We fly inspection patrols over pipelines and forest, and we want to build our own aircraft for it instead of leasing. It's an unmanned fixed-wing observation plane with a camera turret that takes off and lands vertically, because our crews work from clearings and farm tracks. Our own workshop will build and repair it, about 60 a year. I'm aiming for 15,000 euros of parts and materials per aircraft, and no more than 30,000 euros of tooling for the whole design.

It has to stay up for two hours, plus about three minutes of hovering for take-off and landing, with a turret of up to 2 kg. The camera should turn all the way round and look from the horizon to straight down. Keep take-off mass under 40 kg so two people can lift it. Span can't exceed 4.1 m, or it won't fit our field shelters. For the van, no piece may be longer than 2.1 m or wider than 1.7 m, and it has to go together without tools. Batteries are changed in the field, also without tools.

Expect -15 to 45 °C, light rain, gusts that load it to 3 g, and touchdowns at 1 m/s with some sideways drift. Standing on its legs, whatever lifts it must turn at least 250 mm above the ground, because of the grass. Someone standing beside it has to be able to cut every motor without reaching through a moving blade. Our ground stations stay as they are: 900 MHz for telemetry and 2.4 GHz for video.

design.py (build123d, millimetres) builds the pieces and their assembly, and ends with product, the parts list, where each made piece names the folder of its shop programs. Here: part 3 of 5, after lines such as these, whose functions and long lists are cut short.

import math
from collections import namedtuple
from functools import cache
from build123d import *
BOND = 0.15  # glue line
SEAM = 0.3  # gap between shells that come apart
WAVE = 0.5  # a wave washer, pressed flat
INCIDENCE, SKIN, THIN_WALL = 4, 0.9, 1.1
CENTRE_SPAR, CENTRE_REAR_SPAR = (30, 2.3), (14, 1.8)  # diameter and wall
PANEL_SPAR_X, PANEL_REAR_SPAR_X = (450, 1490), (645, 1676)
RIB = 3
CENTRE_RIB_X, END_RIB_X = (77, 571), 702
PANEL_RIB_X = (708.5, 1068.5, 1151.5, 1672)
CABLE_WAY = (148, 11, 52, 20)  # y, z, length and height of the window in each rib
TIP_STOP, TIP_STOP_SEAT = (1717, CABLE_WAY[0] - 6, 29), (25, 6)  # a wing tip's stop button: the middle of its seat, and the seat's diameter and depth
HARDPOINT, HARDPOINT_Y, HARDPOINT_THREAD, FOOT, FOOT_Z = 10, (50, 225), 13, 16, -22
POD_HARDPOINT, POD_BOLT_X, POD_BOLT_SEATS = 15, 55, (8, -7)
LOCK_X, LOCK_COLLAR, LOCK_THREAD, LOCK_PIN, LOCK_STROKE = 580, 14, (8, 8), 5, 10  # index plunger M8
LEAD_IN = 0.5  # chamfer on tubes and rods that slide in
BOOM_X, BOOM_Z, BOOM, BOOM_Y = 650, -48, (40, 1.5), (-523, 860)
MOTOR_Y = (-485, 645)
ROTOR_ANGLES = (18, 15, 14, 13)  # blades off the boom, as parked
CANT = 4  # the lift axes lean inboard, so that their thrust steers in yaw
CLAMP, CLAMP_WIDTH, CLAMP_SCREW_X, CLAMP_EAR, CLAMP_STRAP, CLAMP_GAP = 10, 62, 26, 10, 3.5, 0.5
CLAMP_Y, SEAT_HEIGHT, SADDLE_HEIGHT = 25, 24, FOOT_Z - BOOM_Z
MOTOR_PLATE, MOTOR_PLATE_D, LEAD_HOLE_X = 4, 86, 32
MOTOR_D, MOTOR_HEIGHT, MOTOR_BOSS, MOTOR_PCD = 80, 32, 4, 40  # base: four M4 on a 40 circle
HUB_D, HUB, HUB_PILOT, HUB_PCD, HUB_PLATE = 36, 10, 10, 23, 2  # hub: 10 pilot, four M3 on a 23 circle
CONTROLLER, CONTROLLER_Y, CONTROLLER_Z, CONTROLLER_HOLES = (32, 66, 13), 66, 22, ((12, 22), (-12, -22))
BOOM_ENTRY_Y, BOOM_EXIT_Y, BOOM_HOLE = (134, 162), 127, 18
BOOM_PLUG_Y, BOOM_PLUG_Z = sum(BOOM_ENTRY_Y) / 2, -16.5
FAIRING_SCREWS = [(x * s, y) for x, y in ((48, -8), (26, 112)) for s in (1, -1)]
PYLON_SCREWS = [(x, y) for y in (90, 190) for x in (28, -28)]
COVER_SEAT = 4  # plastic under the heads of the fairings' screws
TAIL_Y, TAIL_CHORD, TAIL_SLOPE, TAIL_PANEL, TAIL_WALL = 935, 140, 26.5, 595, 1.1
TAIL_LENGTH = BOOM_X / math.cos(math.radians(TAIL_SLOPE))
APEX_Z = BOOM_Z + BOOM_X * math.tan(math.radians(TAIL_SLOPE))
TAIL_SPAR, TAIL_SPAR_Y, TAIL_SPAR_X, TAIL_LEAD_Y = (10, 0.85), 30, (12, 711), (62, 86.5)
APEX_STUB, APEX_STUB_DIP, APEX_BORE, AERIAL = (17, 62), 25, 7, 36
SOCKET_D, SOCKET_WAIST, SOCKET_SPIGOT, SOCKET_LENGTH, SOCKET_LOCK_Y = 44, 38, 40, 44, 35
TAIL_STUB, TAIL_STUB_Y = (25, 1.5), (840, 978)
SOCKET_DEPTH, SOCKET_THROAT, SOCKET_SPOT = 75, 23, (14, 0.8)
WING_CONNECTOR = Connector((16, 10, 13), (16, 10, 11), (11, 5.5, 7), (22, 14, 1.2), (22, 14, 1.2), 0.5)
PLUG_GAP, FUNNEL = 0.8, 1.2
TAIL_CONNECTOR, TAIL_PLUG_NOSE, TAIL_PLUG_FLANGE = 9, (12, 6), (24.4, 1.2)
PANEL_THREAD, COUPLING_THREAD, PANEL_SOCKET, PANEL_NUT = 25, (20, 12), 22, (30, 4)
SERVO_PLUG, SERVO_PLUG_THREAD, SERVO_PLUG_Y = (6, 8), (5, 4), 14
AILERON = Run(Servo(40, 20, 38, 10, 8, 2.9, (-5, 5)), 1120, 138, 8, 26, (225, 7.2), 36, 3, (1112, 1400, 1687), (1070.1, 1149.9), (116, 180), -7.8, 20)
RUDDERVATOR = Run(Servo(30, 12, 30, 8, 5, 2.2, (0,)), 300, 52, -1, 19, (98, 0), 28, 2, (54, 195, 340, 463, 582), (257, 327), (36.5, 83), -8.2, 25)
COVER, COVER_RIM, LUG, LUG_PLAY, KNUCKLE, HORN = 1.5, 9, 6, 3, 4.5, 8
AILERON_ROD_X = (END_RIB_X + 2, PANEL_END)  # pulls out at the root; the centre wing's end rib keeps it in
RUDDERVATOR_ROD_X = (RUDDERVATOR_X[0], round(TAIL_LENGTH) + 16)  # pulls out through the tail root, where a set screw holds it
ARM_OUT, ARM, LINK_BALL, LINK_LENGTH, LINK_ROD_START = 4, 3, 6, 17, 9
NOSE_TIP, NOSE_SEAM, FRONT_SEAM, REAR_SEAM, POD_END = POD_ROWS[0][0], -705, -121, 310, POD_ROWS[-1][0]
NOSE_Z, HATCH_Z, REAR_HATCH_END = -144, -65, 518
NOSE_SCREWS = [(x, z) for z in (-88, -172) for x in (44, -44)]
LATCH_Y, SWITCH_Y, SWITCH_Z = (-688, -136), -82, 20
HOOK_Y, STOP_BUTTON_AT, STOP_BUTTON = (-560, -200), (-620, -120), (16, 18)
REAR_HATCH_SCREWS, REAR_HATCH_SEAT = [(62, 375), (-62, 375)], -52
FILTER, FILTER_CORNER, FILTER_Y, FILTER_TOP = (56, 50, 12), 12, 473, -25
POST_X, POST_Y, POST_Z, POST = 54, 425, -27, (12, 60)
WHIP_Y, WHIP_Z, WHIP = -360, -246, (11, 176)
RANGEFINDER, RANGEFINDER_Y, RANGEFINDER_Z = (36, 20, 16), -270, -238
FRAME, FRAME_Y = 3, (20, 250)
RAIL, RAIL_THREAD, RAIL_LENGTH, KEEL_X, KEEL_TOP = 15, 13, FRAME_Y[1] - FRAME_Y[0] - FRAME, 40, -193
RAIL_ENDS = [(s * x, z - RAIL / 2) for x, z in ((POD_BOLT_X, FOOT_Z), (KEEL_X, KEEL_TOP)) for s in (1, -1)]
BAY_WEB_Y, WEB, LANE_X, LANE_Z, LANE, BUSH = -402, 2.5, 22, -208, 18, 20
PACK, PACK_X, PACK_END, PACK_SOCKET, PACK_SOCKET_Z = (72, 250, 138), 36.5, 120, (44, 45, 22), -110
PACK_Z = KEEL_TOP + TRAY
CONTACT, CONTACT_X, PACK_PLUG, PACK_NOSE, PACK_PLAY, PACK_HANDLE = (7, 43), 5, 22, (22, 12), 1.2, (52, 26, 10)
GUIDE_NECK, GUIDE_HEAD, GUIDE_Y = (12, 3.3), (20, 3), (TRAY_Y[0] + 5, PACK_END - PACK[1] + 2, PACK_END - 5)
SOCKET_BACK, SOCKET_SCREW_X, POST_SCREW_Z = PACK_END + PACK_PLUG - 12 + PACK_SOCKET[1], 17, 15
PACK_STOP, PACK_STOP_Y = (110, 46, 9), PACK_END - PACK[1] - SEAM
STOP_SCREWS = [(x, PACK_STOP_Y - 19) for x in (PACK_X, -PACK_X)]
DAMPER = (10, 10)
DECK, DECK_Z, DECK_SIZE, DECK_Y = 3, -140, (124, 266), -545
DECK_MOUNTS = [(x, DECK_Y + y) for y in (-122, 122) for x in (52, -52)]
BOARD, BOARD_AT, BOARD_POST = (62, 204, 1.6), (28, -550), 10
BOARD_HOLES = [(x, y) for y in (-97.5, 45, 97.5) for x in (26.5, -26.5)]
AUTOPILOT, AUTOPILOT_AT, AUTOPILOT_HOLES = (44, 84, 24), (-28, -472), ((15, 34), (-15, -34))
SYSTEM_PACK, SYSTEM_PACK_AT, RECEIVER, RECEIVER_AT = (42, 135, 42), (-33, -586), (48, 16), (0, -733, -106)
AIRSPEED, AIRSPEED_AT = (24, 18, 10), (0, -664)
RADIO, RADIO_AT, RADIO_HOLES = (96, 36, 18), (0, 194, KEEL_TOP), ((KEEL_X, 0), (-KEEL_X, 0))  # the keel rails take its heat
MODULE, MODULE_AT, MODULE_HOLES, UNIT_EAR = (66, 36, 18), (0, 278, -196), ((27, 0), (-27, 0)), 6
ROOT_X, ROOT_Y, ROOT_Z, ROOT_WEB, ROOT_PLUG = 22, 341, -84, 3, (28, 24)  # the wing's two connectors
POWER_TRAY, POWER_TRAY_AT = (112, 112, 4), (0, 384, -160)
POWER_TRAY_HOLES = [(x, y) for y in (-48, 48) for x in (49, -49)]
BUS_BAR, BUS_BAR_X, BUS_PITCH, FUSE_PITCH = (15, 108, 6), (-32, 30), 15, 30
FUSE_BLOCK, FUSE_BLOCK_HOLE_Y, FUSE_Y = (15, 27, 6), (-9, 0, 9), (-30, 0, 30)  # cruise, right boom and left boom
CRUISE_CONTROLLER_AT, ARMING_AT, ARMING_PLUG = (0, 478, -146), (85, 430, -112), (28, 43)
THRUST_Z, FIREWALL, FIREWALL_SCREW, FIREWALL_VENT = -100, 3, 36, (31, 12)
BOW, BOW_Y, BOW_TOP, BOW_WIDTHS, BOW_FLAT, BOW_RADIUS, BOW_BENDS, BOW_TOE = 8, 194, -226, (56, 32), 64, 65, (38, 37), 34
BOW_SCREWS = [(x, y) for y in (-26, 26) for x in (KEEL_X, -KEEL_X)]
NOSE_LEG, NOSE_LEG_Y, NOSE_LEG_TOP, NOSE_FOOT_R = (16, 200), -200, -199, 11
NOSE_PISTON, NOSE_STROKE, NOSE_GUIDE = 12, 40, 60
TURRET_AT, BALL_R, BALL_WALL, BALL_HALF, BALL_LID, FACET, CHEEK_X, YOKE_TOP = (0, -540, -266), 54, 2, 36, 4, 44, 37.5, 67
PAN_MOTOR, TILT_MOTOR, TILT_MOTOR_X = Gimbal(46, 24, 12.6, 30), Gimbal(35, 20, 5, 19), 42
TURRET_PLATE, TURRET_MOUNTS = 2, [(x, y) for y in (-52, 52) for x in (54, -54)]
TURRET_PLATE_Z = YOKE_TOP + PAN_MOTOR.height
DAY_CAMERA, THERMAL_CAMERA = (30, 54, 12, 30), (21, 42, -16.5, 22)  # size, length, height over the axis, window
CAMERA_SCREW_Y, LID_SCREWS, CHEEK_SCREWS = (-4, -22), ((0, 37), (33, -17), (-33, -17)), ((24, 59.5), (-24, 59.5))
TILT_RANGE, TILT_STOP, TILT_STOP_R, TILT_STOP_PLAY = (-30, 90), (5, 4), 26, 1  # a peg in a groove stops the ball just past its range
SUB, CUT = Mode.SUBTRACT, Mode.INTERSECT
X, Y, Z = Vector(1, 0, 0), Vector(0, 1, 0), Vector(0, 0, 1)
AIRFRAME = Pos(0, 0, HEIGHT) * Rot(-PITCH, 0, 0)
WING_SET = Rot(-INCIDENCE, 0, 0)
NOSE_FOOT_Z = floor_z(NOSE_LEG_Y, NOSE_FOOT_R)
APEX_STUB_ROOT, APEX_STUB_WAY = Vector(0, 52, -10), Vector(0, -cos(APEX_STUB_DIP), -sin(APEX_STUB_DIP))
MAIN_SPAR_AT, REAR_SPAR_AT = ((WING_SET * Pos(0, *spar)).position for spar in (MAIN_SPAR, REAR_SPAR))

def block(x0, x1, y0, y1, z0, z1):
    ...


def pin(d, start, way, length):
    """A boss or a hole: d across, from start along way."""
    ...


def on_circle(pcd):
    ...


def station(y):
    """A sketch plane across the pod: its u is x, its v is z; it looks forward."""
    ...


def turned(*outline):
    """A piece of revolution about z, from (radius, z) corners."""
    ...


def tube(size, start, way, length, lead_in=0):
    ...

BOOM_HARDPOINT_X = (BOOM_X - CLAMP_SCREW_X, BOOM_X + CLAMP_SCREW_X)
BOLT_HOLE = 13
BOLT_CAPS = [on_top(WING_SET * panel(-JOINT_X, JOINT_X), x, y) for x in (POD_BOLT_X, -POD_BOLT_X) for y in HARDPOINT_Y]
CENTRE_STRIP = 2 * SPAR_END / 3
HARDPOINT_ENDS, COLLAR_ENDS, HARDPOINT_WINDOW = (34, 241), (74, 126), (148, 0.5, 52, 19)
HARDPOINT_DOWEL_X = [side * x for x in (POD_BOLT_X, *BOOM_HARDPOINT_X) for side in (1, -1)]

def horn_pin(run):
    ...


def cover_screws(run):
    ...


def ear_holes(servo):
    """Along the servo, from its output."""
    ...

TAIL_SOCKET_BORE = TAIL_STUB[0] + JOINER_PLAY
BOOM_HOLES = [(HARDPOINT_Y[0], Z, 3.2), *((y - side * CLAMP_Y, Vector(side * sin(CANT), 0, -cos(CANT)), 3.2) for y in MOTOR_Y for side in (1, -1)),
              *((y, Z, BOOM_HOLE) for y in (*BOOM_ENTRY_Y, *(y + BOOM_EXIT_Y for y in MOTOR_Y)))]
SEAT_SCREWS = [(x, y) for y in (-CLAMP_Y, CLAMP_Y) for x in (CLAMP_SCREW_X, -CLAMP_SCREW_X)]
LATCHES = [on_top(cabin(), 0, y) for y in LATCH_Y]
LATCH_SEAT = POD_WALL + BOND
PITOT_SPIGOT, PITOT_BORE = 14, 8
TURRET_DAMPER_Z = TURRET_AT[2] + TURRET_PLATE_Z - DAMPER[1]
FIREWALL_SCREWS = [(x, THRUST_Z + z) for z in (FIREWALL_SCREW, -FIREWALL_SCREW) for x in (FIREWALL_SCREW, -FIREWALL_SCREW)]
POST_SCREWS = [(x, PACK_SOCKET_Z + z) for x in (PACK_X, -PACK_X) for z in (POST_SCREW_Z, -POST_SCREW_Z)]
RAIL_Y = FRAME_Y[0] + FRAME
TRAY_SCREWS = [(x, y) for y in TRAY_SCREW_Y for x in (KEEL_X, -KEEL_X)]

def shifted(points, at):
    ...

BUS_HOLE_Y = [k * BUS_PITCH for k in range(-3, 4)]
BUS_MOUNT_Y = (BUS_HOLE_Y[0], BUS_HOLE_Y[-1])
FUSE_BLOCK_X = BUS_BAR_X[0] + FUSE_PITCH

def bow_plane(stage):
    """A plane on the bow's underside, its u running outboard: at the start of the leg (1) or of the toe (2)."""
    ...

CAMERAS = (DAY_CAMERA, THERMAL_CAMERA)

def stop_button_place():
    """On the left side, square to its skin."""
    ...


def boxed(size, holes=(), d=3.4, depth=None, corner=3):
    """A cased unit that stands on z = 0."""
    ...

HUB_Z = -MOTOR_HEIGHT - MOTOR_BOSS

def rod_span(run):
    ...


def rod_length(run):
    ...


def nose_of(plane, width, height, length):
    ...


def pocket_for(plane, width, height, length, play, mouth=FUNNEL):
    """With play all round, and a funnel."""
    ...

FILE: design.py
@cache
def make_boom_grommet():
    """Has the shape that it takes in the tube's wall."""
    with BuildPart() as part:
        add(tube((BOOM[0] + 2, BOOM[1] + 2), (0, -BOOM_HOLE, 0), Y, 2 * BOOM_HOLE))
        add(pin(BOOM_HOLE + 3, (0, 0, 0), Z, BOOM[0]), mode=CUT)
        add(tube(BOOM, (0, -BOOM_HOLE, 0), Y, 2 * BOOM_HOLE).cut(pin(BOOM_HOLE, (0, 0, 0), Z, BOOM[0])), mode=SUB)
        add(pin(BOOM_HOLE - 3, (0, 0, 0), Z, BOOM[0]), mode=SUB)
    return part.part


@cache
def make_window_liner(width):
    y, z, length, height = HARDPOINT_WINDOW
    with BuildPart() as part:
        with BuildSketch(Plane.YZ.offset(-width / 2)):
            with Locations((y, z)):
                SlotOverall(length, height, rotation=-INCIDENCE)
                SlotOverall(length - 2, height - 2, rotation=-INCIDENCE, mode=SUB)
        extrude(amount=width)
    return part.part


@cache
def make_bolt_cap():
    r = BOLT_HOLE / 2
    return turned((0, 0.9), (r + 0.8, 0.9), (r + 1.5, 0.2), (r, 0.2), (r, -SKIN - 0.3), (r + 0.5, -SKIN - 0.3), (r - 0.3, -3), (r - 1.2, -3), (r - 1.2, -0.3),
                  (0, -0.3))


@cache
def make_pack_contact():
    r, length = CONTACT[0] / 2, CONTACT[1]
    return turned((0, 0), (r, 0), (r, length - 1), (r - 1, length), (0, length))


@cache
def make_pack_socket():
    """Its back lies on y = 0; its contacts float, and its small ones are left undrawn"""
    with BuildPart() as part:
        add(block(-PACK_SOCKET[0] / 2, PACK_SOCKET[0] / 2, -PACK_SOCKET[1], 0, -PACK_SOCKET[2] / 2, PACK_SOCKET[2] / 2))
        add(pocket_for(Plane((0, -PACK_SOCKET[1], 0), x_dir=X, z_dir=Y), *PACK_NOSE, 12, PACK_PLAY, 2), mode=SUB)
        add([pin(3, (x, 0, 0), -Y, 8) for x in (SOCKET_SCREW_X, -SOCKET_SCREW_X)] + [pin(CONTACT[0], (x, 0, 0), -Y, CONTACT[1])
            for x in (CONTACT_X, -CONTACT_X)], mode=SUB)
    return part.part


@cache
def make_strap(width, height, breadth):
    with BuildPart() as part:
        with BuildSketch(station(breadth / 2)):
            RectangleRounded(width + 2.4, height + 2.4, 1.2)
            Rectangle(width, height, mode=SUB)
        extrude(amount=breadth)
    return part.part


@cache
def make_unit(size, holes=(), tapped=False):
    return boxed(size, holes, 3 if tapped else 3.4, 7 if tapped else None)


@cache
def make_receiver():
    r, high = RECEIVER[0] / 2, RECEIVER[1]
    return turned((0, 0), (r, 0), (r, high - 5), (r - 5, high), (0, high))


@cache
def make_blind_socket(connector):
    """Its mouth lies on z = 0; its floating contacts are left undrawn"""
    with BuildPart() as part:
        add([boxed(size, corner=1) for size in (connector.socket, connector.socket_flange) if size])
        add(pocket_for(Plane.XY, *connector.nose[:2], connector.nose[2] + 1, connector.play), mode=SUB)
    return part.part


@cache
def make_blind_plug(connector):
    """Lies as its socket does; its contacts are left undrawn"""
    with BuildPart() as part:
        add([Pos(0, 0, -PLUG_GAP - size[2]) * boxed(size, corner=1) for size in (connector.plug, connector.plug_flange)])
        add(nose_of(Plane.XY.offset(-PLUG_GAP), *connector.nose[:2], connector.nose[2] + PLUG_GAP))
    return part.part


@cache
def make_tail_cable_socket():
    """Its mouth lies on z = 0; its contacts and key are left undrawn"""
    r, bore, depth = TAIL_SOCKET_BORE / 2 - BOND, TAIL_PLUG_NOSE[0] / 2 + 0.5, TAIL_PLUG_NOSE[1] + 1
    return turned((0, depth), (bore, depth), (bore, FUNNEL), (bore + FUNNEL, 0), (r, 0), (r, TAIL_CONNECTOR), (0, TAIL_CONNECTOR))


@cache
def make_tail_cable_plug():
    """Its flange lies on the end of the stub; its contacts and key are left undrawn"""
    r, (nose, reach), (flange, thick) = TAIL_STUB[0] / 2 - TAIL_STUB[1] - BOND, TAIL_PLUG_NOSE, TAIL_PLUG_FLANGE
    back = -PLUG_GAP - thick
    return turned((0, back - 10), (r, back - 10), (r, back), (flange / 2, back), (flange / 2, -PLUG_GAP), (nose / 2, -PLUG_GAP), (nose / 2, reach - 0.8),
                  (nose / 2 - 0.8, reach), (0, reach))


@cache
def make_servo_plug():
    """Its contacts, key and coupling ring are left undrawn"""
    (d, length), (thread, reach) = SERVO_PLUG, SERVO_PLUG_THREAD
    return turned((0, -reach), (thread / 2, -reach), (thread / 2, 0), (d / 2, 0), (d / 2, length), (0, length))


PLUNGER_BARREL, PLUNGER_FLOOR = 14, 2 - LOCK_THREAD[1]


@cache
def make_plunger_body():
    """Its spring is left undrawn"""
    (d, length), roof = LOCK_THREAD, PLUNGER_FLOOR + 1.5 + LOCK_STROKE
    with BuildPart() as part:
        with BuildSketch():
            RegularPolygon(10 / 2, 6, major_radius=False)
        extrude(amount=4)
        add([pin(d, (0, 0, 0), -Z, length), pin(9, (0, 0, 0), Z, PLUNGER_BARREL)])
        add([pin(LOCK_PIN + 0.1, (0, 0, -length), Z, 2), pin(6.2, (0, 0, PLUNGER_FLOOR), Z, roof - PLUNGER_FLOOR), pin(3.1, (0, 0, 0), Z, PLUNGER_BARREL)], mode=SUB)
    return part.part


@cache
def make_plunger_pin():
    r, tip, top = LOCK_PIN / 2, -LOCK_THREAD[1] - LOCK_STROKE, PLUNGER_BARREL
    return turned((0, tip), (r - 0.5, tip), (r, tip + 0.5), (r, PLUNGER_FLOOR), (3.05, PLUNGER_FLOOR), (3.05, PLUNGER_FLOOR + 1.5), (1.5, PLUNGER_FLOOR + 1.5), (1.5, top),
                  (4.5, top), (8, top + 4), (8, top + 7), (6.5, top + 8), (0, top + 8))


@cache
def make_thumb_screw(length, high):
    """Its knurl and the ring that keeps it captive are left undrawn"""
    return turned((0, high), (5.5, high), (6.5, high - 1), (6.5, 0), (2, 0), (2, 0.5 - length), (1.5, -length), (0, -length))


NOSE_PISTON_END = round(NOSE_LEG_TOP - NOSE_FOOT_Z)


@cache
def make_strut_cylinder():
    """Its spring, oil and seals are left undrawn"""
    (d, length), bore = NOSE_LEG, NOSE_PISTON / 2 + 0.05
    floor = length - NOSE_GUIDE + 6
    roof = floor - 6 - NOSE_STROKE
    return turned((0, 0), (d / 2 - LEAD_IN, 0), (d / 2, LEAD_IN), (d / 2, length), (bore, length), (bore, floor), (bore + 0.7, floor), (bore + 0.7, roof), (0, roof))


@cache
def make_strut_piston():
    r, top = NOSE_PISTON / 2, NOSE_LEG[1] - NOSE_GUIDE
    return turned((0, top), (r + 0.7, top), (r + 0.7, top + 6), (r, top + 6), (r, NOSE_PISTON_END - LEAD_IN), (r - LEAD_IN, NOSE_PISTON_END), (0, NOSE_PISTON_END))


@cache
def make_link_receiver(d, length):
    return turned((0, 0), (d / 2, 0), (d / 2, length), (0, length))


@cache
def make_antenna(size):
    r, length = size[0] / 2, size[1]
    return turned((0, -6), (3, -6), (3, 0), (r, 0), (r, 12), (r - 0.7, 14), (r - 0.7, length - 2), (r - 2.5, length), (0, length))


@cache
def make_pitot():
    r = PITOT_BORE / 2 - 0.03
    return turned((0.8, -30), (r, -30), (r, 0), (6.5, 0), (6.5, 22), (2.5, 34), (2.5, 86), (1.2, 90), (0.8, 90))


@cache
def make_safety_switch():
    return turned((0, -18), (6, -18), (6, 0), (11, 0), (11, 3), (8, 7), (3, 9), (0, 9))


@cache
def make_stop_button():
    r, length = (STOP_BUTTON[0] - BOND) / 2, STOP_BUTTON[1]
    return turned((0, -length), (r, -length), (r, 0), (r + 3, 0), (r + 3, 2), (6, 2), (6, 6), (12, 6), (12, 9), (7, 12), (0, 12))


@cache
def make_panel_socket():
    """Has a flange outside and a thread for a nut inside; its contacts and key are left undrawn"""
    r, (coupling, depth) = PANEL_THREAD / 2, COUPLING_THREAD
    return turned((0, -PANEL_SOCKET), (r, -PANEL_SOCKET), (r, 0), (17, 0), (17, 3), (coupling / 2, 3), (coupling / 2, 2 - depth), (0, 2 - depth))


@cache
def make_panel_nut():
    with BuildPart() as part:
        with BuildSketch():
            RegularPolygon(PANEL_NUT[0] / 2, 6, major_radius=False)
            Circle(PANEL_THREAD / 2, mode=SUB)
        extrude(amount=PANEL_NUT[1])
    return part.part


@cache
def make_locking_plug(d, length):
    r, tip = COUPLING_THREAD[0] / 2, 3 - COUPLING_THREAD[1]
    return turned((0, tip), (r - 1, tip), (r, tip + 1), (r, 3), (d / 2, 3), (d / 2, length - 3), (d / 2 - 3, length + 3), (0, length + 3))


@cache
def make_fuse():
    with BuildPart() as part:
        with BuildSketch():
            SlotCenterToCenter(FUSE_PITCH, 11)
            with Locations((FUSE_PITCH / 2, 0), (-FUSE_PITCH / 2, 0)):
                Circle(2.65, mode=SUB)
        extrude(amount=1)
        add(block(-7, 7, -6, 6, -3, 5))
    return part.part


@cache
def make_cable_lug():
    """Its barrel stands up beside the screw, toward +y."""
    with BuildPart() as part:
        with BuildSketch():
            with Locations((0, 5)):
                SlotCenterToCenter(10, 10, rotation=90)
            Circle(2.65, mode=SUB)
        extrude(amount=1)
        add(pin(8, (0, 10.5, 0), Z, 12))
    return part.part


@cache
def make_nose_foot():
    with BuildPart() as part:
        Sphere(NOSE_FOOT_R)
        add(pin(2 * NOSE_FOOT_R, (0, 0, 0), Z, 48))
        add(pin(NOSE_PISTON - 0.5, (0, 0, NOSE_LEG_TOP - NOSE_FOOT_Z - NOSE_PISTON_END), Z, 60), mode=SUB)
    return part.part


@cache
def make_eared_unit(size, holes, screw):
    with BuildPart() as part:
        add(boxed(size, holes, screw + 0.5))
        add([pin(2 * screw + 0.2, (x, y, UNIT_EAR), Z, size[2]) for x, y in holes], mode=SUB)
    return part.part


# ---------------------------------------------------------------- where each copy lies in the airframe; the right side first

def facing(at, way, x_dir=None):
    """A place whose z points along way: a screw's head looks that way."""
    return Plane(at, x_dir=x_dir, z_dir=way).location


def twin(place):
    """The same place on the left side."""
    (x, y, z), (a, b, c) = place.position, place.orientation
    return Location((-x, y, z), (a, -b, -c))


def both(*places):
    return [*places, *map(twin, places)]


def each(frames, places):
    return [frame * place for frame in frames for place in places]


HERE, UPSIDE_DOWN = Location(), Rot(0, 180, 0)
BOOMS = both(Pos(BOOM_X, 0, BOOM_Z))
LIFTS = both(*(Pos(BOOM_X, y, BOOM_Z) * Rot(0, -CANT, 0) for y in MOTOR_Y))  # right front, right rear, left front, left rear
LIFT_NAMES, LIFT_HANDS = ("right front rotor", "right rear rotor", "left front rotor", "left rear rotor"), (1, -1, -1, 1)
PARKED = [Rot(0, 0, -ROTOR_ANGLES[k]) for k in (0, 2, 1, 3)]
PLATE_Z = -SEAT_HEIGHT - MOTOR_PLATE
MOTORS = each(LIFTS, [Pos(0, 0, PLATE_Z)])
BELLS = [motor * parked for motor, parked in zip(MOTORS, PARKED)]
CRUISE = facing((0, POD_END + FIREWALL, THRUST_Z), -Y, Z)
HUBS = each([*BELLS, CRUISE], [Pos(0, 0, HUB_Z)])
CONTROLLERS = [*each(LIFTS, [Pos(0, CONTROLLER_Y, CONTROLLER_Z)]), Pos(CRUISE_CONTROLLER_AT)]
APEX = Pos(0, TAIL_Y, APEX_Z)
TAIL = APEX * Rot(0, TAIL_SLOPE, 0)
TURRET = Pos(TURRET_AT)
PAN_BASE = TURRET * Pos(0, 0, TURRET_PLATE_Z)
TILT_BASE = TURRET * facing((TILT_MOTOR_X, 0, 0), X, Y)
DECK_TOP = DECK_Z + DECK
BARS = [Pos(POWER_TRAY_AT) * Pos(x, 0, POWER_TRAY[2]) for x in BUS_BAR_X]  # plus, minus
FUSE_BLOCKS = [Pos(POWER_TRAY_AT) * Pos(FUSE_BLOCK_X, y, POWER_TRAY[2]) for y in FUSE_Y]
FUSES = each(FUSE_BLOCKS, [Pos(-FUSE_PITCH / 2, 0, FUSE_BLOCK[2])])
# on the fuses: cruise, right boom, left boom; on the plus bar: arming socket; on the minus bar: left pack, right pack, cruise, right boom, left boom
LUGS = [*(fuse * Pos(FUSE_PITCH / 2, 0, 1) * Rot(0, 0, angle) for fuse, angle in zip(FUSES, (180, -90, -90))),
        BARS[0] * Pos(0, BUS_HOLE_Y[4], BUS_BAR[2]) * Rot(0, 0, 90), *(BARS[1] * Pos(0, y, BUS_BAR[2]) * Rot(0, 0, -90) for y in BUS_HOLE_Y[1:6])]
ALONG_SPAN = Rot(0, 0, -90)
RUNS = (("Aileron", AILERON, WING_SET), ("Ruddervator", RUDDERVATOR, TAIL))
LINK_X = ARM_OUT + ARM + LINK_BALL / 2

def run_places(name, run, frame):
    servo = facing((run.x, run.y, run.z), X, -Z)
    first, way = Vector(run.x + LINK_X, run.y, run.z - run.arm), rod_span(run).normalized()
    last = first + rod_span(run)
    return {
        f"{name} servo": both(frame * servo),
        f"{name} servo arm": both(frame * servo * Rot(0, 0, -90)),
        f"{name} servo plug": both(frame * servo * Pos(0, SERVO_PLUG_Y, 0)),
        f"{name} servo screw": both(*(frame * servo * Pos(x, y, -6.5) for y in ear_holes(run.servo) for x in run.servo.holes)),
        f"{name} cover insert": both(*(frame * facing((x, y, run.cover_z), -Z) for x, y in cover_screws(run))),
        f"{name} cover screw": both(*(frame * facing((x, y, run.cover_z - COVER), -Z) for x, y in cover_screws(run))),
        f"{name} horn insert": both(frame * facing(last - X * LINK_BALL / 2, X)),
        f"{name} link eye": both(frame * facing(first, X, way.cross(X)), frame * facing(last, X, X.cross(way))),
        f"{name} link ball": both(*(frame * facing(at, X) for at in (first, last))),
        f"{name} link screw, thread lock": both(frame * facing(first + X * LINK_BALL / 2, X)),
        f"{name} horn screw, thread lock": both(frame * facing(last + X * LINK_BALL / 2, X)),
        f"{name} link nut": both(frame * facing(first + way * LINK_LENGTH, way, way.cross(X)), frame * facing(last - way * LINK_LENGTH, -way, way.cross(X))),
        f"{name} push rod": both(frame * facing((first + last) / 2 + way * rod_length(run) / 2, way)),
        f"{name} hinge rod": both(frame * facing(((AILERON_ROD_X if run == AILERON else RUDDERVATOR_ROD_X)[0], *run.hinge), X))}


def handed(name, frame):
    return {f"Right {name}": [frame], f"Left {name}": [twin(frame)]}


def on_spar(x, spar):
    return Pos(x, spar.Y, spar.Z) * ALONG_SPAN


SOCKETS = both(Pos(PACK_X, SOCKET_BACK, PACK_SOCKET_Z))
LOCKS = [*both(facing((LOCK_X, MAIN_SPAR_AT.Y, FOOT_Z), -Z)), *each(BOOMS, [Pos(0, BOOM_Y[1] + SOCKET_LOCK_Y, SOCKET_D / 2 - SOCKET_SPOT[1])])]
LOCK_NAMES = ("right wing lock", "left wing lock", "right tail lock", "left tail lock")
ARMING = facing(ARMING_AT, X, Y)
ROOTS = both(facing((ROOT_X, ROOT_Y, ROOT_Z), -Y, X))
WING_MOUTH_X = END_RIB_X + RIB / 2 + BOND + WING_CONNECTOR.socket_flange[2]
WING_JOINTS = both(WING_SET * facing((WING_MOUTH_X, CABLE_WAY[0], CABLE_WAY[1] - 1), -X, Y))
BOOM_JOINTS = each(BOOMS, [Pos(0, BOOM_PLUG_Y, BOOM_PLUG_Z - BOOM_Z)])
TAIL_JOINTS = each(BOOMS, [facing((0, BOOM_Y[1] + SOCKET_LENGTH - SOCKET_DEPTH + TAIL_CONNECTOR, 0), -Y)])
NOSE_STRUT = facing((0, NOSE_LEG_Y, NOSE_LEG_TOP), -Z)
STUDS = each([*LUGS, *each(FUSES, [Pos(-FUSE_PITCH / 2, 0, 0)])], [Pos(0, 0, 1)])
TRAY_MOUNTS = [Pos(POWER_TRAY_AT) * Pos(x, y, 0) for x, y in POWER_TRAY_HOLES]
DAMPERS = [*(Pos(x, y + TURRET_AT[1], TURRET_DAMPER_Z) for x, y in TURRET_MOUNTS), *(Pos(x, y, DECK_Z - DAMPER[1]) for x, y in DECK_MOUNTS)]
MODULE_MOUNTS = [Pos(MODULE_AT) * Pos(x, y, 0) for x, y in MODULE_HOLES]
POSTS = both(Pos(POST_X, POST_Y, POST_Z))
BOARD_MOUNTS = [Pos(x, y, DECK_TOP) for x, y in shifted(BOARD_HOLES, BOARD_AT)]
CONTROLLER_MOUNTS = each(CONTROLLERS, [Pos(x, y, 0) for x, y in CONTROLLER_HOLES])
TOE = Pos(0, BOW_Y, BOW_TOP - BOW) * bow_plane(2).location * Pos(BOW_TOE, 0, BOW / 2) * Rot(0, -90, 0)

AT = {
    **{name: [HERE] for name in ("Nose cover", "Nose bulkhead", "Front belly", "Rear belly", "Hatch", "Wing saddle", "Rear shell", "Rear hatch", "Air scoop",
                                 "Front wing frame", "Rear wing frame", "Firewall", "Hatch gasket")},
    **handed("pod side", HERE),
    **handed("hatch rail", HERE),
    **handed("hatch hook", HERE),
    "Stop button": [stop_button_place().offset(SEAM).location, *both(WING_SET * Pos(TIP_STOP[0], TIP_STOP[1], TIP_STOP[2] + BOND))],  # nose, wing tips
    "Wing rail": [Pos(x, RAIL_Y, z) for x, z in RAIL_ENDS[:2]],
    "Keel rail": [Pos(x, RAIL_Y, z) for x, z in RAIL_ENDS[2:]],
    "Rail screw, thread lock": [facing((x, y, z), way) for y, way in ((FRAME_Y[1] + FRAME, Y), (FRAME_Y[0], -Y)) for x, z in RAIL_ENDS],
    "Battery tray": [Pos(0, 0, KEEL_TOP)],
    "Battery tray screw": [Pos(x, y, PACK_Z) for x, y in TRAY_SCREWS],
    "Flight pack": both(Pos(PACK_X, PACK_END - PACK[1] / 2, PACK_Z)),
    "Pack socket": SOCKETS,
    "Socket post": SOCKETS,
    "Socket post insert": [facing((x, FRAME_Y[1], z), Y) for x, z in POST_SCREWS],
    "Socket post screw": [facing((x, FRAME_Y[1] + FRAME, z), Y) for x, z in POST_SCREWS],
    "Pack guide": both(Pos(PACK_X, 0, PACK_Z)),
    "Pack stop": [Pos(0, 0, PACK_Z + GUIDE_NECK[1])],
    "Pack stop insert": [Pos(x, y, KEEL_TOP) for x, y in STOP_SCREWS],
    "Pack stop screw": [Pos(x, y, PACK_Z + GUIDE_NECK[1] + PACK_STOP[2]) for x, y in STOP_SCREWS],
    "Pack contact": each(SOCKETS, [facing((x, 0, 0), -Y) for x in (CONTACT_X, -CONTACT_X)]),
    "Cable bush": both(facing((LANE_X, FRAME_Y[0], LANE_Z), -Y)),
    "Pack socket screw": each(SOCKETS, [facing((x, 4, 0), Y) for x in (SOCKET_SCREW_X, -SOCKET_SCREW_X)]),
    "Nose insert": [facing((x, NOSE_SEAM - 3, z), Y) for x, z in NOSE_SCREWS],
    "Nose screw": [facing((x, NOSE_SEAM + WEB, z), Y) for x, z in NOSE_SCREWS],
    "Pitot mount": [facing((0, NOSE_TIP, NOSE_Z), -Y)],
    "Pitot tube": [facing((0, NOSE_TIP - 12, NOSE_Z), -Y)],
    "Latch insert": each(LATCHES, [Pos(0, 0, -LATCH_SEAT)]),
    "Latch screw": each(LATCHES, [Pos(0, 0, BOND)]),
    "Safety switch": [Pos(0, SWITCH_Y, SWITCH_Z + 1)],
    "Air filter": [Pos(0, FILTER_Y, FILTER_TOP - FILTER[2])],
    "Rear hatch insert": [Pos(x, y, HATCH_Z) for x, y in REAR_HATCH_SCREWS],
    "Rear hatch screw": [Pos(x, y, REAR_HATCH_SEAT) for x, y in REAR_HATCH_SCREWS],
    "Antenna insert": [*POSTS, facing((0, WHIP_Y, WHIP_Z), -Z)],
    "Telemetry antenna": POSTS,
    "Video antenna": [facing((0, WHIP_Y, WHIP_Z), -Z)],
    "Rangefinder": [Pos(0, RANGEFINDER_Y, RANGEFINDER_Z)],
    "Radio": [Pos(RADIO_AT)],
    "Radio screw": [Pos(RADIO_AT) * Pos(x, y, UNIT_EAR) for x, y in RADIO_HOLES],
    "Power module": [Pos(MODULE_AT)],
    "Power module insert": MODULE_MOUNTS,
    "Power module screw": each(MODULE_MOUNTS, [Pos(0, 0, UNIT_EAR)]),
    "Damper insert": DAMPERS,
    "Damper": DAMPERS,
    "Turret screw, thread lock": each(DAMPERS[:4], [Pos(0, 0, DAMPER[1] + TURRET_PLATE)]),
    "Damper screw": each(DAMPERS[4:], [Pos(0, 0, DAMPER[1] + DECK)]),
    "Avionics tray": [Pos(0, 0, DECK_Z)],
    "Board post": BOARD_MOUNTS,
    "Board post screw": each(BOARD_MOUNTS, [facing((0, 0, -DECK), -Z)]),
    "Supply board": [Pos(*BOARD_AT, DECK_TOP + BOARD_POST)],
    "Board screw": each(BOARD_MOUNTS, [Pos(0, 0, BOARD_POST + BOARD[2])]),
    "Autopilot": [Pos(*AUTOPILOT_AT, DECK_TOP)],
    "Autopilot screw": [facing((x, y, DECK_Z), -Z) for x, y in shifted(AUTOPILOT_HOLES, AUTOPILOT_AT)],
    "System pack": [Pos(*SYSTEM_PACK_AT, DECK_TOP)],
    "System pack strap": [Pos(*SYSTEM_PACK_AT, DECK_Z + (DECK + SYSTEM_PACK[2]) / 2)],
    "Satellite receiver": [Pos(RECEIVER_AT)],
    "Airspeed sensor": [Pos(*AIRSPEED_AT, DECK_TOP)],
    "Power tray": [Pos(POWER_TRAY_AT)],
    "Power tray insert": TRAY_MOUNTS,
    "Power tray screw": each(TRAY_MOUNTS, [Pos(0, 0, POWER_TRAY[2])]),
    "Bus bar": BARS,
    "Fuse block": FUSE_BLOCKS,
    "Bus bar screw": [*each(BARS, [facing((0, y, -POWER_TRAY[2]), -Z) for y in BUS_MOUNT_Y]),
                      *each(FUSE_BLOCKS, [facing((0, y, -POWER_TRAY[2]), -Z) for y in FUSE_BLOCK_HOLE_Y[::2]])],
    "Cruise fuse": FUSES[:1],
    "Boom fuse": FUSES[1:],
    "Cable lug": LUGS,
    "Terminal washer": STUDS,
    "Terminal spring washer": each(STUDS, [Pos(0, 0, 1)]),
    "Fuse screw": each(STUDS[:3], [Pos(0, 0, 1 + WAVE)]),
    "Terminal screw": each(STUDS[3:], [Pos(0, 0, 1 + WAVE)]),
    "Arming socket": [ARMING],
    "Arming plug": [ARMING],
    "Root socket": ROOTS,
    "Root plug": ROOTS,
    "Panel nut": [ARMING * Pos(0, 0, -10 - PANEL_NUT[1]), *each(ROOTS, [Pos(0, 0, -ROOT_WEB - PANEL_NUT[1])])],
    "Firewall insert": [facing((x, POD_END, z), Y) for x, z in FIREWALL_SCREWS],
    "Firewall screw, thread lock": [facing((x, POD_END + FIREWALL, z), Y) for x, z in FIREWALL_SCREWS],

    "Leg bow": [Pos(0, BOW_Y, BOW_TOP - BOW)],
    "Leg spacer": [Pos(x, BOW_Y + y, BOW_TOP) for x, y in BOW_SCREWS],
    "Leg screw, thread lock": [facing((x, BOW_Y + y, BOW_TOP - BOW), -Z) for x, y in BOW_SCREWS],
    "Shoe": both(TOE),
    "Nose leg": [NOSE_STRUT],
    "Nose leg piston": [NOSE_STRUT],
    "Nose foot": [Pos(0, NOSE_LEG_Y, NOSE_FOOT_Z)],

    "Centre spar": [Pos(MAIN_SPAR_AT)],
    "Centre rear spar": [Pos(REAR_SPAR_AT)],
    "Pod hardpoint": both(Pos(POD_BOLT_X, 0, 0)),
    "Boom hardpoint": both(*(Pos(x, 0, 0) for x in BOOM_HARDPOINT_X)),
    "Lock collar": both(Pos(LOCK_X, 0, 0)),
    "Hardpoint dowel": [Pos(x, REAR_SPAR_AT.Y, REAR_SPAR_AT.Z + CENTRE_REAR_SPAR[0] / 2 - CENTRE_REAR_SPAR[1]) for x in HARDPOINT_DOWEL_X],
    "Centre nose strip": [WING_SET * Pos(k * CENTRE_STRIP, 0, 0) for k in (1, 0, -1)],
    "Centre core": both(WING_SET * Pos(sum(CENTRE_RIB_X) / 2, 0, 0)),
    "Centre rib": both(*(WING_SET * Pos(x, 0, 0) for x in CENTRE_RIB_X)),
    "End rib": both(WING_SET * Pos(END_RIB_X, 0, 0)),
    "Centre upper skin": [WING_SET],
    **handed("centre lower skin", WING_SET),
    "Bolt cap": BOLT_CAPS,
    "Pod window liner": both(Pos(POD_BOLT_X, 0, 0)),
    "Boom window liner": both(*(Pos(x, 0, 0) for x in BOOM_HARDPOINT_X)),
    "Front wing bolt, thread lock": both(Pos(POD_BOLT_X, HARDPOINT_Y[0], POD_BOLT_SEATS[0])),
    "Rear wing bolt, thread lock": both(Pos(POD_BOLT_X, HARDPOINT_Y[1], POD_BOLT_SEATS[1])),
    "Boom socket": BOOM_JOINTS,
    "Wing socket": WING_JOINTS,
    "Wing plug": WING_JOINTS,
    "Lock plunger": LOCKS,
    "Lock pin": LOCKS,
    "Panel spar": both(on_spar(PANEL_SPAR_X[0], MAIN_SPAR_AT)),
    "Panel rear spar": both(on_spar(PANEL_REAR_SPAR_X[0], REAR_SPAR_AT)),
    **{f"Panel rib {k}": both(WING_SET * Pos(x, 0, 0)) for k, x in enumerate(PANEL_RIB_X, 1)},
    **{copy: place for name in ("panel upper skin", "panel lower skin", "trailing edge", "aileron cove", "aileron", "wing tip", "aileron servo cover",
                                  "inner nose strip", "outer nose strip", "inner core", "outer core")
       for copy, place in handed(name, WING_SET).items()},
    "Servo frame": both(WING_SET * Pos(sum(AILERON.cover_x) / 2, 0, 0)),

    "Boom": BOOMS,
    "Boom grommet": each(BOOMS, [Pos(0, y, 0) for y, _, d in BOOM_HOLES if d == BOOM_HOLE]),
    "Plug seat": each(BOOMS, [Pos(0, BOOM_PLUG_Y, 0)]),
    "Boom plug": BOOM_JOINTS,
    "Boom saddle": each(BOOMS, [Pos(0, y, 0) for y in HARDPOINT_Y]),
    "Saddle dowel": each(BOOMS, [Pos(0, HARDPOINT_Y[0], SADDLE_HEIGHT - 9)]),
    "Saddle screw, thread lock": each(BOOMS, [facing((x, y, -CLAMP_EAR), -Z) for y in HARDPOINT_Y for x in (CLAMP_SCREW_X, -CLAMP_SCREW_X)]),
    "Clamp cap": [*each(LIFTS, [Pos(0, y, 0) for y in (-CLAMP_Y, CLAMP_Y)]), *each(BOOMS, [Pos(0, y, 0) * UPSIDE_DOWN for y in HARDPOINT_Y])],
    "Cap screw, thread lock": each(LIFTS, [Pos(x, y, CLAMP_EAR) for x, y in SEAT_SCREWS]),
    "Motor seat": each(LIFTS, [Pos(0, y, 0) * UPSIDE_DOWN for y in (-CLAMP_Y, CLAMP_Y)]),
    "Seat dowel": [*each(LIFTS[:2], [Pos(0, -CLAMP_Y, -SEAT_HEIGHT)]), *each(LIFTS[2:], [Pos(0, CLAMP_Y, -SEAT_HEIGHT)])],
    "Seat screw, thread lock": each(MOTORS, [facing((x, y, 0), -Z) for x, y in SEAT_SCREWS]),
    "Motor plate": MOTORS,
    "Lift motor stator": MOTORS,
    "Lift motor bell": BELLS,
    "Cruise motor stator": [CRUISE],
    "Cruise motor bell": [CRUISE],
    "Motor screw, thread lock": [*each(MOTORS, [Pos(x, y, MOTOR_PLATE) for x, y in on_circle(MOTOR_PCD)]),
                                 *(CRUISE * Pos(x, y, FIREWALL) for x, y in on_circle(MOTOR_PCD))],
    "Anticlockwise lift propeller": [hub for hub, hand in zip(HUBS, LIFT_HANDS) if hand > 0],
    "Clockwise lift propeller": [hub for hub, hand in zip(HUBS, LIFT_HANDS) if hand < 0],
    "Pusher propeller": HUBS[4:],
    "Hub plate": each(HUBS, [Pos(0, 0, -HUB)]),
    "Hub screw, thread lock": each(HUBS, [facing((x, y, -HUB - HUB_PLATE), -Z) for x, y in on_circle(HUB_PCD)]),
    "Controller cradle": each(LIFTS, [Pos(0, CONTROLLER_Y + y, 0) for _, y in CONTROLLER_HOLES]),
    "Motor controller": CONTROLLERS,
    "Controller insert": CONTROLLER_MOUNTS[8:],
    "Controller screw": each(CONTROLLER_MOUNTS, [Pos(0, 0, 6)]),
    "Front fairing top": LIFTS[::2],
    "Front fairing bottom": LIFTS[::2],
    "Rear fairing top": LIFTS[1::2],
    "Rear fairing bottom": LIFTS[1::2],
    "Fairing screw": each(LIFTS, [facing((x, y, -COVER_SEAT), -Z) for x, y in FAIRING_SCREWS]),
    "Pylon fairing": BOOMS,
    "Pylon cover": BOOMS,
    "Pylon screw": each(BOOMS, [facing((x, y, -COVER_SEAT), -Z) for x, y in PYLON_SCREWS]),

    "Tail socket": each(BOOMS, [facing((0, BOOM_Y[1], 0), Y, X)]),
    "Tail cable socket": TAIL_JOINTS,
    "Tail cable plug": TAIL_JOINTS,
    "Tail stub": each(BOOMS, [Pos(0, TAIL_STUB_Y[0], 0)]),
    "Tail spar": both(TAIL * Pos(TAIL_SPAR_X[0], TAIL_SPAR_Y, 0) * ALONG_SPAN),
    "Hinge insert": both(TAIL * facing((TAIL_LENGTH, RUDDERVATOR.hinge[0], -16), -Z)),
    "Hinge set screw, thread lock": both(TAIL * facing((TAIL_LENGTH, RUDDERVATOR.hinge[0], -16 - RUDDERVATOR.rod / 2), -Z)),
    "Apex joiner": [APEX * Pos(0, TAIL_SPAR_Y, 0)],
    "Apex stub": [APEX],
    "Link receiver": [APEX * facing(APEX_STUB_ROOT + APEX_STUB_WAY * (APEX_STUB[1] - 5 - AERIAL), APEX_STUB_WAY)],
    **{copy: place for name in ("tail panel", "tail root", "ruddervator", "tail servo cover") for copy, place in handed(name, TAIL).items()},
    **{copy: place for run in RUNS for copy, place in run_places(*run).items()},

    **{name: [TURRET] for name in ("Turret yoke", "Turret cheek", "Camera ball", "Ball lid")},
    "Turret plate": [PAN_BASE],
    "Pan motor stator": [PAN_BASE],
    "Pan motor rotor": [PAN_BASE],
    "Pan motor screw": [*(PAN_BASE * Pos(x, y, TURRET_PLATE) for x, y in on_circle(PAN_MOTOR.pcd)),
                        *(TURRET * facing((x, y, YOKE_TOP - 3), -Z) for x, y in on_circle(PAN_MOTOR.pcd))],
    "Slip ring body": [PAN_BASE * Pos(0, 0, TURRET_PLATE)],
    "Slip ring shaft": [PAN_BASE * Pos(0, 0, TURRET_PLATE)],
    "Tilt motor stator": [TILT_BASE],
    "Tilt motor rotor": [TILT_BASE],
    "Tilt motor screw": [TILT_BASE * facing((x, y, z), way) for z, way in ((3, Z), (-TILT_MOTOR.height - 3, -Z)) for x, y in on_circle(TILT_MOTOR.pcd)],
    "Trunnion": [TURRET * facing((-BALL_HALF, 0, 0), -X)],
    "Bearing cup": [TURRET * facing((-CHEEK_X, 0, 0), -X)],
    "Tilt bearing inner ring": [TURRET * facing((-CHEEK_X, 0, 0), -X)],
    "Tilt bearing outer ring": [TURRET * facing((-CHEEK_X, 0, 0), -X)],
    "Cheek screw": [TURRET * facing((-CHEEK_X - 3, y, z), -X) for y, z in CHEEK_SCREWS],
    "Lid screw": [TURRET * facing((2 - BALL_HALF, y, z), -X) for y, z in LID_SCREWS],
    "Day camera": [TURRET * Pos(0, 0, DAY_CAMERA[2])],
    "Thermal camera": [TURRET * Pos(0, 0, THERMAL_CAMERA[2])],
    "Camera screw": [TURRET * facing((-size / 2 - 3, y, z), -X) for size, _, z, _ in CAMERAS for y in CAMERA_SCREW_Y],
    "Day window": [TURRET * facing((0, -FACET, DAY_CAMERA[2]), Y)],
    "Thermal window": [TURRET * facing((0, -FACET, THERMAL_CAMERA[2]), Y)],
}


def placed(name, piece):
    return [AIRFRAME * place * piece for place in AT[name]]


# ---------------------------------------------------------------- the words of the product

NYLON, ALLOY, STRONG_ALLOY = "PA12", "aluminium 6061-T6", "aluminium 7075-T6"
GREY, DARK, BLACK, GREY_RUBBER = "#8b99a6 paint", "#3b4048 paint", "black anodised", "#8b99a6 plastic"
LIFT_MOTOR = "brushless outrunner motor 80 x 32, 200 rpm/V, 44 V 2800 W, with magnetic encoder"
CRUISE_MOTOR = "brushless outrunner motor 80 x 32, 180 rpm/V, 44 V 2800 W, with magnetic encoder"
AILERON_SERVO = "digital servo 40 x 20 x 38, four screws on 48 x 10, 7.4 V, 3 N m, steel gears 300:1, with magnetic encoder"
RUDDERVATOR_SERVO = "digital wing servo 30 x 12 x 30, 7.4 V, 1.6 N m, steel gears 300:1, with magnetic encoder"
PAN_DRIVE = "hollow-shaft brushless gimbal motor 46 x 24, 12 V, with driver and magnetic encoder"
TILT_DRIVE = "hollow-shaft brushless gimbal motor 35 x 20, 12 V, with driver and magnetic encoder"
PACK_CONNECTOR = "keyed blind-mate power socket with two floating gold-plated 7 mm contacts of 175 A and six small ones"
PLUNGER = "spring index plunger M8, pin 5, stroke 10, 25 N, set with thread lock"
STRUT = "oleo strut 16 x 290, stroke 40, 90 N preload, 700 N at full stroke"
FOAM = "rigid two-part polyurethane foam 33 kg/m3"
SIDES = ("Right", "Left")


def made(material, finish, *names):
    return {name: {"folder": name.lower().replace(" ", "_"), "material": material, "finish": finish} for name in names}


def standard(size, *names):
    return {name: {"bought": size} for name in names}


def unit(name, material, finish, grams, threads=None):
    return {"bought": name, "material": material, "finish": finish, "grams": grams, **({"threads": threads} if threads else {})}


def thread(d, start, end, male=False):
    return {"male": male, "d": d, "pitch": {2.5: 0.45, 3: 0.5, 4: 0.7, 5: 0.5, 6: 1, 8: 1.25, 20: 1.5, 25: 1.5}[d], "from": list(start), "to": list(end)}


def tapped(d, points, z0, z1):
    return [thread(d, (x, y, z0), (x, y, z1)) for x, y in points]


def camera_threads(camera):
    return [thread(2.5, (-camera[0] / 2, y, 0), (5 - camera[0] / 2, y, 0)) for y in CAMERA_SCREW_Y]


def of(name, k=0, shares=1):
    """The copies of a piece, or the k-th of so many equal shares of them."""
    count = len(AT[name]) // shares
    return [f"{name}-{n + 1}" for n in range(k * count, (k + 1) * count)]


def one(name, k=0):
    return f"{name}-{k + 1}"


def spot(frame, *at):
    return [round(v, 3) for v in (AIRFRAME * frame * Pos(*at)).position]


def heading(frame, way):
    place = AIRFRAME * frame
    return [round(v, 5) for v in (place * Pos(Vector(way).normalized())).position - place.position]


def move(by):
    return [round(v * Vector(by).length, 3) for v in heading(HERE, by)]


def sided(k, frame, at):
    """A frame and a point or a direction in it, for the right (0) or the left (1) side."""
    x, y, z = at
    return (twin(frame), (-x, y, z)) if k else (frame, (x, y, z))


def joined(how, first, second):
    """Each copy of the longer list is joined to its share of the shorter."""
    first, second = (of(names) if isinstance(names, str) else names for names in (first, second))
    count = max(len(first), len(second))
    return [[first[k * len(first) // count], second[k * len(second) // count], how] for k in range(count)]


def pair(name):
    return [one(f"{side} {name}") for side in SIDES]


PROPELLERS = [one("Anticlockwise lift propeller"), one("Clockwise lift propeller"), one("Clockwise lift propeller", 1), one("Anticlockwise lift propeller", 1),
              one("Pusher propeller")]
MOTOR_PARTS = [*zip(of("Lift motor stator"), of("Lift motor bell")), (one("Cruise motor stator"), one("Cruise motor bell"))]
ROTOR_NAMES = (*LIFT_NAMES, "pusher")
SURFACES = [(k, f"{side.lower()} {name.lower()}", name, run, frame) for name, run, frame in RUNS for k, side in enumerate(SIDES)]
BELLY_INSERTS = of("Damper insert", 0, 2) + of("Damper insert", 3, 4)
PANEL_RIBS = [f"Panel rib {k + 1}" for k in range(len(PANEL_RIB_X))]
FILLINGS = ("inner nose strip", "outer nose strip", "inner core", "outer core")
DOWELLED_SEATS = (0, 0, 1, 1)  # of each motor's two seats
SERVO_SOCKET = [thread(SERVO_PLUG_THREAD[0], (0, SERVO_PLUG_Y, 0), (0, SERVO_PLUG_Y, -SERVO_PLUG_THREAD[1] - 1))]
SERVO_COUPLING = [thread(SERVO_PLUG_THREAD[0], (0, 0, 0), (0, 0, -SERVO_PLUG_THREAD[1]), male=True)]
PANEL_SOCKET_THREADS = [thread(PANEL_THREAD, (0, 0, 0), (0, 0, -PANEL_SOCKET), male=True), thread(COUPLING_THREAD[0], (0, 0, 3), (0, 0, 2 - COUPLING_THREAD[1]))]
COUPLING = [thread(COUPLING_THREAD[0], (0, 0, 3), (0, 0, 3 - COUPLING_THREAD[1]), male=True)]


def bodies():
    found = {"airframe": [one("Rear belly")]}
    for k, name in enumerate(ROTOR_NAMES):
        found[name] = [MOTOR_PARTS[k][1], PROPELLERS[k], one("Hub plate", k), *of("Hub screw, thread lock", k, 5)]
    for k, surface, name, _, _ in SURFACES:
        balls, screws = of(f"{name} link ball", k, 2), [one(f"{name} {end} screw, thread lock", k) for end in ("link", "horn")]
        found[surface] = [pair(name.lower())[k], one(f"{name} horn insert", k), balls[1], screws[1]]
        found[f"{surface} servo arm"] = [one(f"{name} servo arm", k), balls[0], screws[0]]
        found[f"{surface} rod"] = [one(f"{name} push rod", k), *of(f"{name} link eye", k, 2), *of(f"{name} link nut", k, 2)]
    found["turret yoke"] = [*map(one, ("Turret yoke", "Turret cheek", "Bearing cup", "Pan motor rotor", "Slip ring shaft", "Tilt motor stator",
                                       "Tilt bearing outer ring")),
                            *of("Cheek screw"), *of("Pan motor screw", 1, 2), *of("Tilt motor screw", 0, 2)]
    found["camera ball"] = [*map(one, ("Camera ball", "Ball lid", "Trunnion", "Tilt bearing inner ring", "Tilt motor rotor", "Day camera", "Thermal camera",
                                       "Day window", "Thermal window")),
                            *of("Lid screw"), *of("Camera screw"), *of("Tilt motor screw", 1, 2)]
    found["nose leg piston"] = [one("Nose leg piston"), one("Nose foot")]
    found.update({name: [pin] for name, pin in zip(LOCK_NAMES, of("Lock pin"))})
    return found


def hinge(name, on, moves, frame, at, axis, travel=None):
    return {"name": name, "type": "hinge", "on": on, "moves": moves, "at": spot(frame, *at), "axis": heading(frame, axis),
            **({"range": list(travel)} if travel else {})}


def sprung_slide(name, moves, frame, way, stroke, parts):
    """Inside a bought unit, whose spring holds it out."""
    return {"name": name, "type": "slide", "on": "airframe", "moves": moves, "at": spot(frame, 0, 0, 0), "axis": heading(frame, way), "range": [0, stroke],
            "holds_by": list(parts)}


def joints():
    found = [hinge(name, "airframe", name, frame, (0, 0, -MOTOR_HEIGHT / 2), Z) for name, frame in zip(ROTOR_NAMES, (*MOTORS, CRUISE))]
    for k, surface, _, run, frame in SURFACES:
        found += [hinge(surface, "airframe", surface, *sided(k, frame, (run.lugs[1], *run.hinge)), X, (-run.travel, run.travel)),
                  hinge(f"{surface} servo", "airframe", f"{surface} servo arm", *sided(k, frame, (run.x, run.y, run.z)), X),
                  hinge(f"{surface} link", f"{surface} servo arm", f"{surface} rod", *sided(k, frame, (run.x + LINK_X, run.y, run.z - run.arm)), X)]
    found += [sprung_slide(name, name, frame, Z, LOCK_STROKE, parts) for name, frame, *parts in zip(LOCK_NAMES, LOCKS, of("Lock plunger"), of("Lock pin"))]
    found.append(sprung_slide("nose strut", "nose leg piston", NOSE_STRUT, -Z, NOSE_STROKE, (one("Nose leg"), one("Nose leg piston"))))
    return found + [hinge("camera pan", "airframe", "turret yoke", PAN_BASE, (0, 0, -PAN_MOTOR.height / 2), Z),
                    hinge("camera tilt", "turret yoke", "camera ball", TURRET, (0, 0, 0), X, TILT_RANGE)]


def loops():
    found = []
    for k, surface, _, run, frame in SURFACES:
        frame, at = sided(k, frame, (run.x + LINK_X, *horn_pin(run)))
        found.append({"between": [f"{surface} rod", surface], "at": spot(frame, *at), "axis": heading(frame, X)})
    return found


def drives():
    # A surface's torques are its servo's times the ratio of horn to arm, and its speed the servo's divided by it, as at neutral
    found = [{"joint": name, "by": list(parts), "rated": 3 if k < 4 else 2.5, "peak": 4.5 if k < 4 else 3.8, "speed": 40800 if k < 4 else 42000}
             for k, (name, parts) in enumerate(zip(ROTOR_NAMES, MOTOR_PARTS))]
    for k, surface, name, run, _ in SURFACES:
        stall, lever = 3 if run == AILERON else 1.6, run.horn / run.arm
        found.append({"joint": surface, "by": [one(f"{name} servo", k), one(f"{name} servo arm", k)], "rated": round(0.4 * stall * lever, 1),
                      "peak": round(0.95 * stall * lever, 1), "speed": round(400 / lever)})
    return found + [{"joint": "camera pan", "by": [one("Pan motor stator"), one("Pan motor rotor")], "rated": 0.2, "peak": 0.35, "speed": 120},
                    {"joint": "camera tilt", "by": [one("Tilt motor stator"), one("Tilt motor rotor")], "rated": 0.1, "peak": 0.16, "speed": 120}]


def joins():
    # The long seams of the pod take a flexible adhesive, the bearing's outer ring a retaining compound, and the rest epoxy.
    glued = [("Front belly", "Rear belly"), ("Rear shell", "Rear belly"), ("Nose bulkhead", "Front belly"), (pair("hatch rail"), pair("pod side")),
             ("Air scoop", "Rear hatch"), ("Pitot mount", "Nose cover"), ("Pitot tube", "Pitot mount"), ("Safety switch", "Wing saddle"),
             ("Stop button", [one("Left pod side"), *pair("wing tip")]), ("Rangefinder", "Front belly"), ("Satellite receiver", "Nose bulkhead"), ("Airspeed sensor", "Avionics tray"),
             ("Nose leg", "Front belly"), ("Shoe", "Leg bow"), ("Centre upper skin", pair("centre lower skin")), ("Boom socket", "Boom hardpoint"),
             ("Wing socket", "End rib"), ("Wing plug", PANEL_RIBS[0]), ("Centre rib", pair("centre lower skin")), ("End rib", pair("centre lower skin")),
             ("Pylon fairing", pair("centre lower skin")), (pair("panel upper skin"), pair("panel lower skin")), ("Servo frame", PANEL_RIBS[1]),
             ("Servo frame", PANEL_RIBS[2]), ("Pack guide", "Battery tray"), ("Pod window liner", "Pod hardpoint"), ("Boom window liner", "Boom hardpoint"),
             ("Hatch gasket", pair("hatch rail")), ("Hatch gasket", "Nose bulkhead"), ("Hatch gasket", "Wing saddle"), ("Controller cradle", "Boom"),
             ("Tail socket", "Boom"), ("Tail cable socket", "Tail socket"), ("Tail cable plug", "Tail stub"), ("Tail stub", pair("tail root")),
             ("Tail spar", pair("tail root")), ("Tail spar", pair("tail panel")), ("Tail spar", "Apex joiner"), (pair("tail root"), pair("tail panel")),
             (pair("tail panel")[:1], pair("tail panel")[1:]), ("Apex stub", pair("tail panel")), ("Link receiver", "Apex stub"), ("Trunnion", "Ball lid"),
             ("Bearing cup", "Turret cheek"), ("Tilt bearing outer ring", "Bearing cup"), ("Day window", "Camera ball"), ("Thermal window", "Camera ball"),
             ("Slip ring body", "Turret plate"), ("Slip ring shaft", "Turret yoke"), ("Plug seat", "Boom"), ("Boom plug", "Plug seat"), (pair("hatch hook"), "Hatch"),
             ("Centre nose strip", "Centre upper skin"), (of("Centre nose strip")[::2], pair("centre lower skin"))]
    glued += [("Centre core", to) for to in ("Centre spar", "Centre rear spar", "Centre upper skin", pair("centre lower skin"))]
    glued += [(pair(f"{end} core"), to) for end in ("inner", "outer") for to in ("Panel spar", "Panel rear spar")]
    glued += [(pair("pod side"), to) for to in ("Nose bulkhead", "Front belly", "Rear belly", "Wing saddle", "Rear shell")]
    glued += [(frame, to) for frame in ("Front wing frame", "Rear wing frame") for to in ("Rear belly", "Wing saddle", pair("pod side"))]
    glued += [(rib, to) for rib in ("Pod hardpoint", "Boom hardpoint", "Centre rib", "End rib")
              for to in ("Centre spar", "Centre rear spar", "Centre upper skin")]
    glued += [("Lock collar", to) for to in ("Centre spar", "Centre upper skin")]
    glued += [(rib, "Panel spar") for rib in PANEL_RIBS[:-1]] + [(rib, "Panel rear spar") for rib in PANEL_RIBS]
    glued += [(inner, pair(f"panel {face} skin")) for inner in (*PANEL_RIBS, *map(pair, ("trailing edge", "aileron cove", "wing tip", *FILLINGS)))
              for face in ("upper", "lower")]
    pressed = [("Nose insert", "Nose cover"), ("Latch insert", [one("Nose bulkhead"), one("Wing saddle")]), ("Power module insert", "Rear belly"),
               (of("Damper insert", 2, 4), "Nose bulkhead"), (BELLY_INSERTS, "Front belly"),
               *((name, "Rear shell") for name in ("Rear hatch insert", "Power tray insert", "Firewall insert", "Controller insert")),
               (of("Antenna insert")[:2], "Rear hatch"), (of("Antenna insert")[2:], "Front belly"),
               ("Aileron cover insert", "Servo frame"), ("Ruddervator cover insert", pair("tail panel")), ("Aileron horn insert", pair("aileron")),
               ("Ruddervator horn insert", pair("ruddervator")), ("Hinge insert", pair("tail root")), ("Saddle dowel", of("Boom saddle")[::2]),
               ("Seat dowel", [of("Motor seat", n, 4)[k] for n, k in enumerate(DOWELLED_SEATS)]),
               (of("Hardpoint dowel")[:2], "Pod hardpoint"), (of("Hardpoint dowel")[2::2] + of("Hardpoint dowel")[3::2], "Boom hardpoint"),
               ("Socket post insert", "Socket post"), ("Pack stop insert", "Front belly"), ("Air filter", "Rear hatch"),
               ("Nose foot", "Nose leg piston"), ("Tilt bearing inner ring", "Trunnion")]
    # The clamps' M4 screws are tightened to 1.2 N m.
    clamped = [("Boom saddle", "Boom"), ("Motor seat", "Boom"), (of("Clamp cap")[:8], "Boom"), (of("Clamp cap")[8:], "Boom")]
    tied = [("System pack strap", "System pack"), ("System pack strap", "Avionics tray")]
    snapped = [("Cable bush", "Front wing frame"), ("Boom grommet", "Boom"), ("Bolt cap", "Centre upper skin")]
    return [join for how, pairs in (("glue", glued), ("press", pressed), ("clamp", clamped), ("snap", snapped), ("tie", tied))
            for first, second in pairs for join in joined(how, first, second)]


def put(copies, way=None, travel=40, frame=HERE):
    copies = [copies] if isinstance(copies, str) else copies
    copies = [copy for name in copies for copy in (of(name) if name in AT else [name])]
    return {"put": copies, **({"from": heading(frame, way), "travel": travel} if way is not None else {})}


def driven(copies, travel=25):
    """Screws, inserts and pins that go in along their own axis, all one way."""
    copies = of(copies) if isinstance(copies, str) else copies
    name, number = copies[0].rsplit("-", 1)
    return put(copies, Z, travel, AT[name][int(number) - 1])


def group(name, *steps):
    return {"group": name, "steps": list(steps)}


def out(k):
    return X * (1 - 2 * k)


def control_steps(k, name, frame, cover):
    """A servo goes in on its cover; the push rod follows."""
    frame = twin(frame) if k else frame
    tag = f"{SIDES[k]} {name}".lower()
    eyes, balls, nuts = (of(f"{name} link {part}", k, 2) for part in ("eye", "ball", "nut"))
    rod = AT[f"{name} push rod"][k]
    return [group(f"{tag} servo", put(cover), put([one(f"{name} servo", k), one(f"{name} servo arm", k)], Z, 40, frame),
                  driven(of(f"{name} servo screw", k, 2), 12), driven([one(f"{name} servo plug", k)], 10)),
            put(f"@{tag} servo", -Z, 40, frame), driven(of(f"{name} cover screw", k, 2)),
            group(f"{tag} rod", put(one(f"{name} push rod", k)), put(nuts[0], -Z, 14, rod), put(nuts[1], Z, 14, rod),
                  put([eyes[0], balls[0]], -Z, 12, rod), put([eyes[1], balls[1]], Z, 12, rod)),
            put(f"@{tag} rod", out(k), 20, frame), driven([one(f"{name} {end} screw, thread lock", k) for end in ("link", "horn")], 18)]

def socket_steps(k, name):
    return [group(name, put(one("Socket post", k)), driven(of("Socket post insert", k, 2)), put([one("Pack socket", k), *of("Pack contact", k, 2)], -Y),
                  driven(of("Pack socket screw", k, 2))), put(f"@{name}", -Y, 200)]
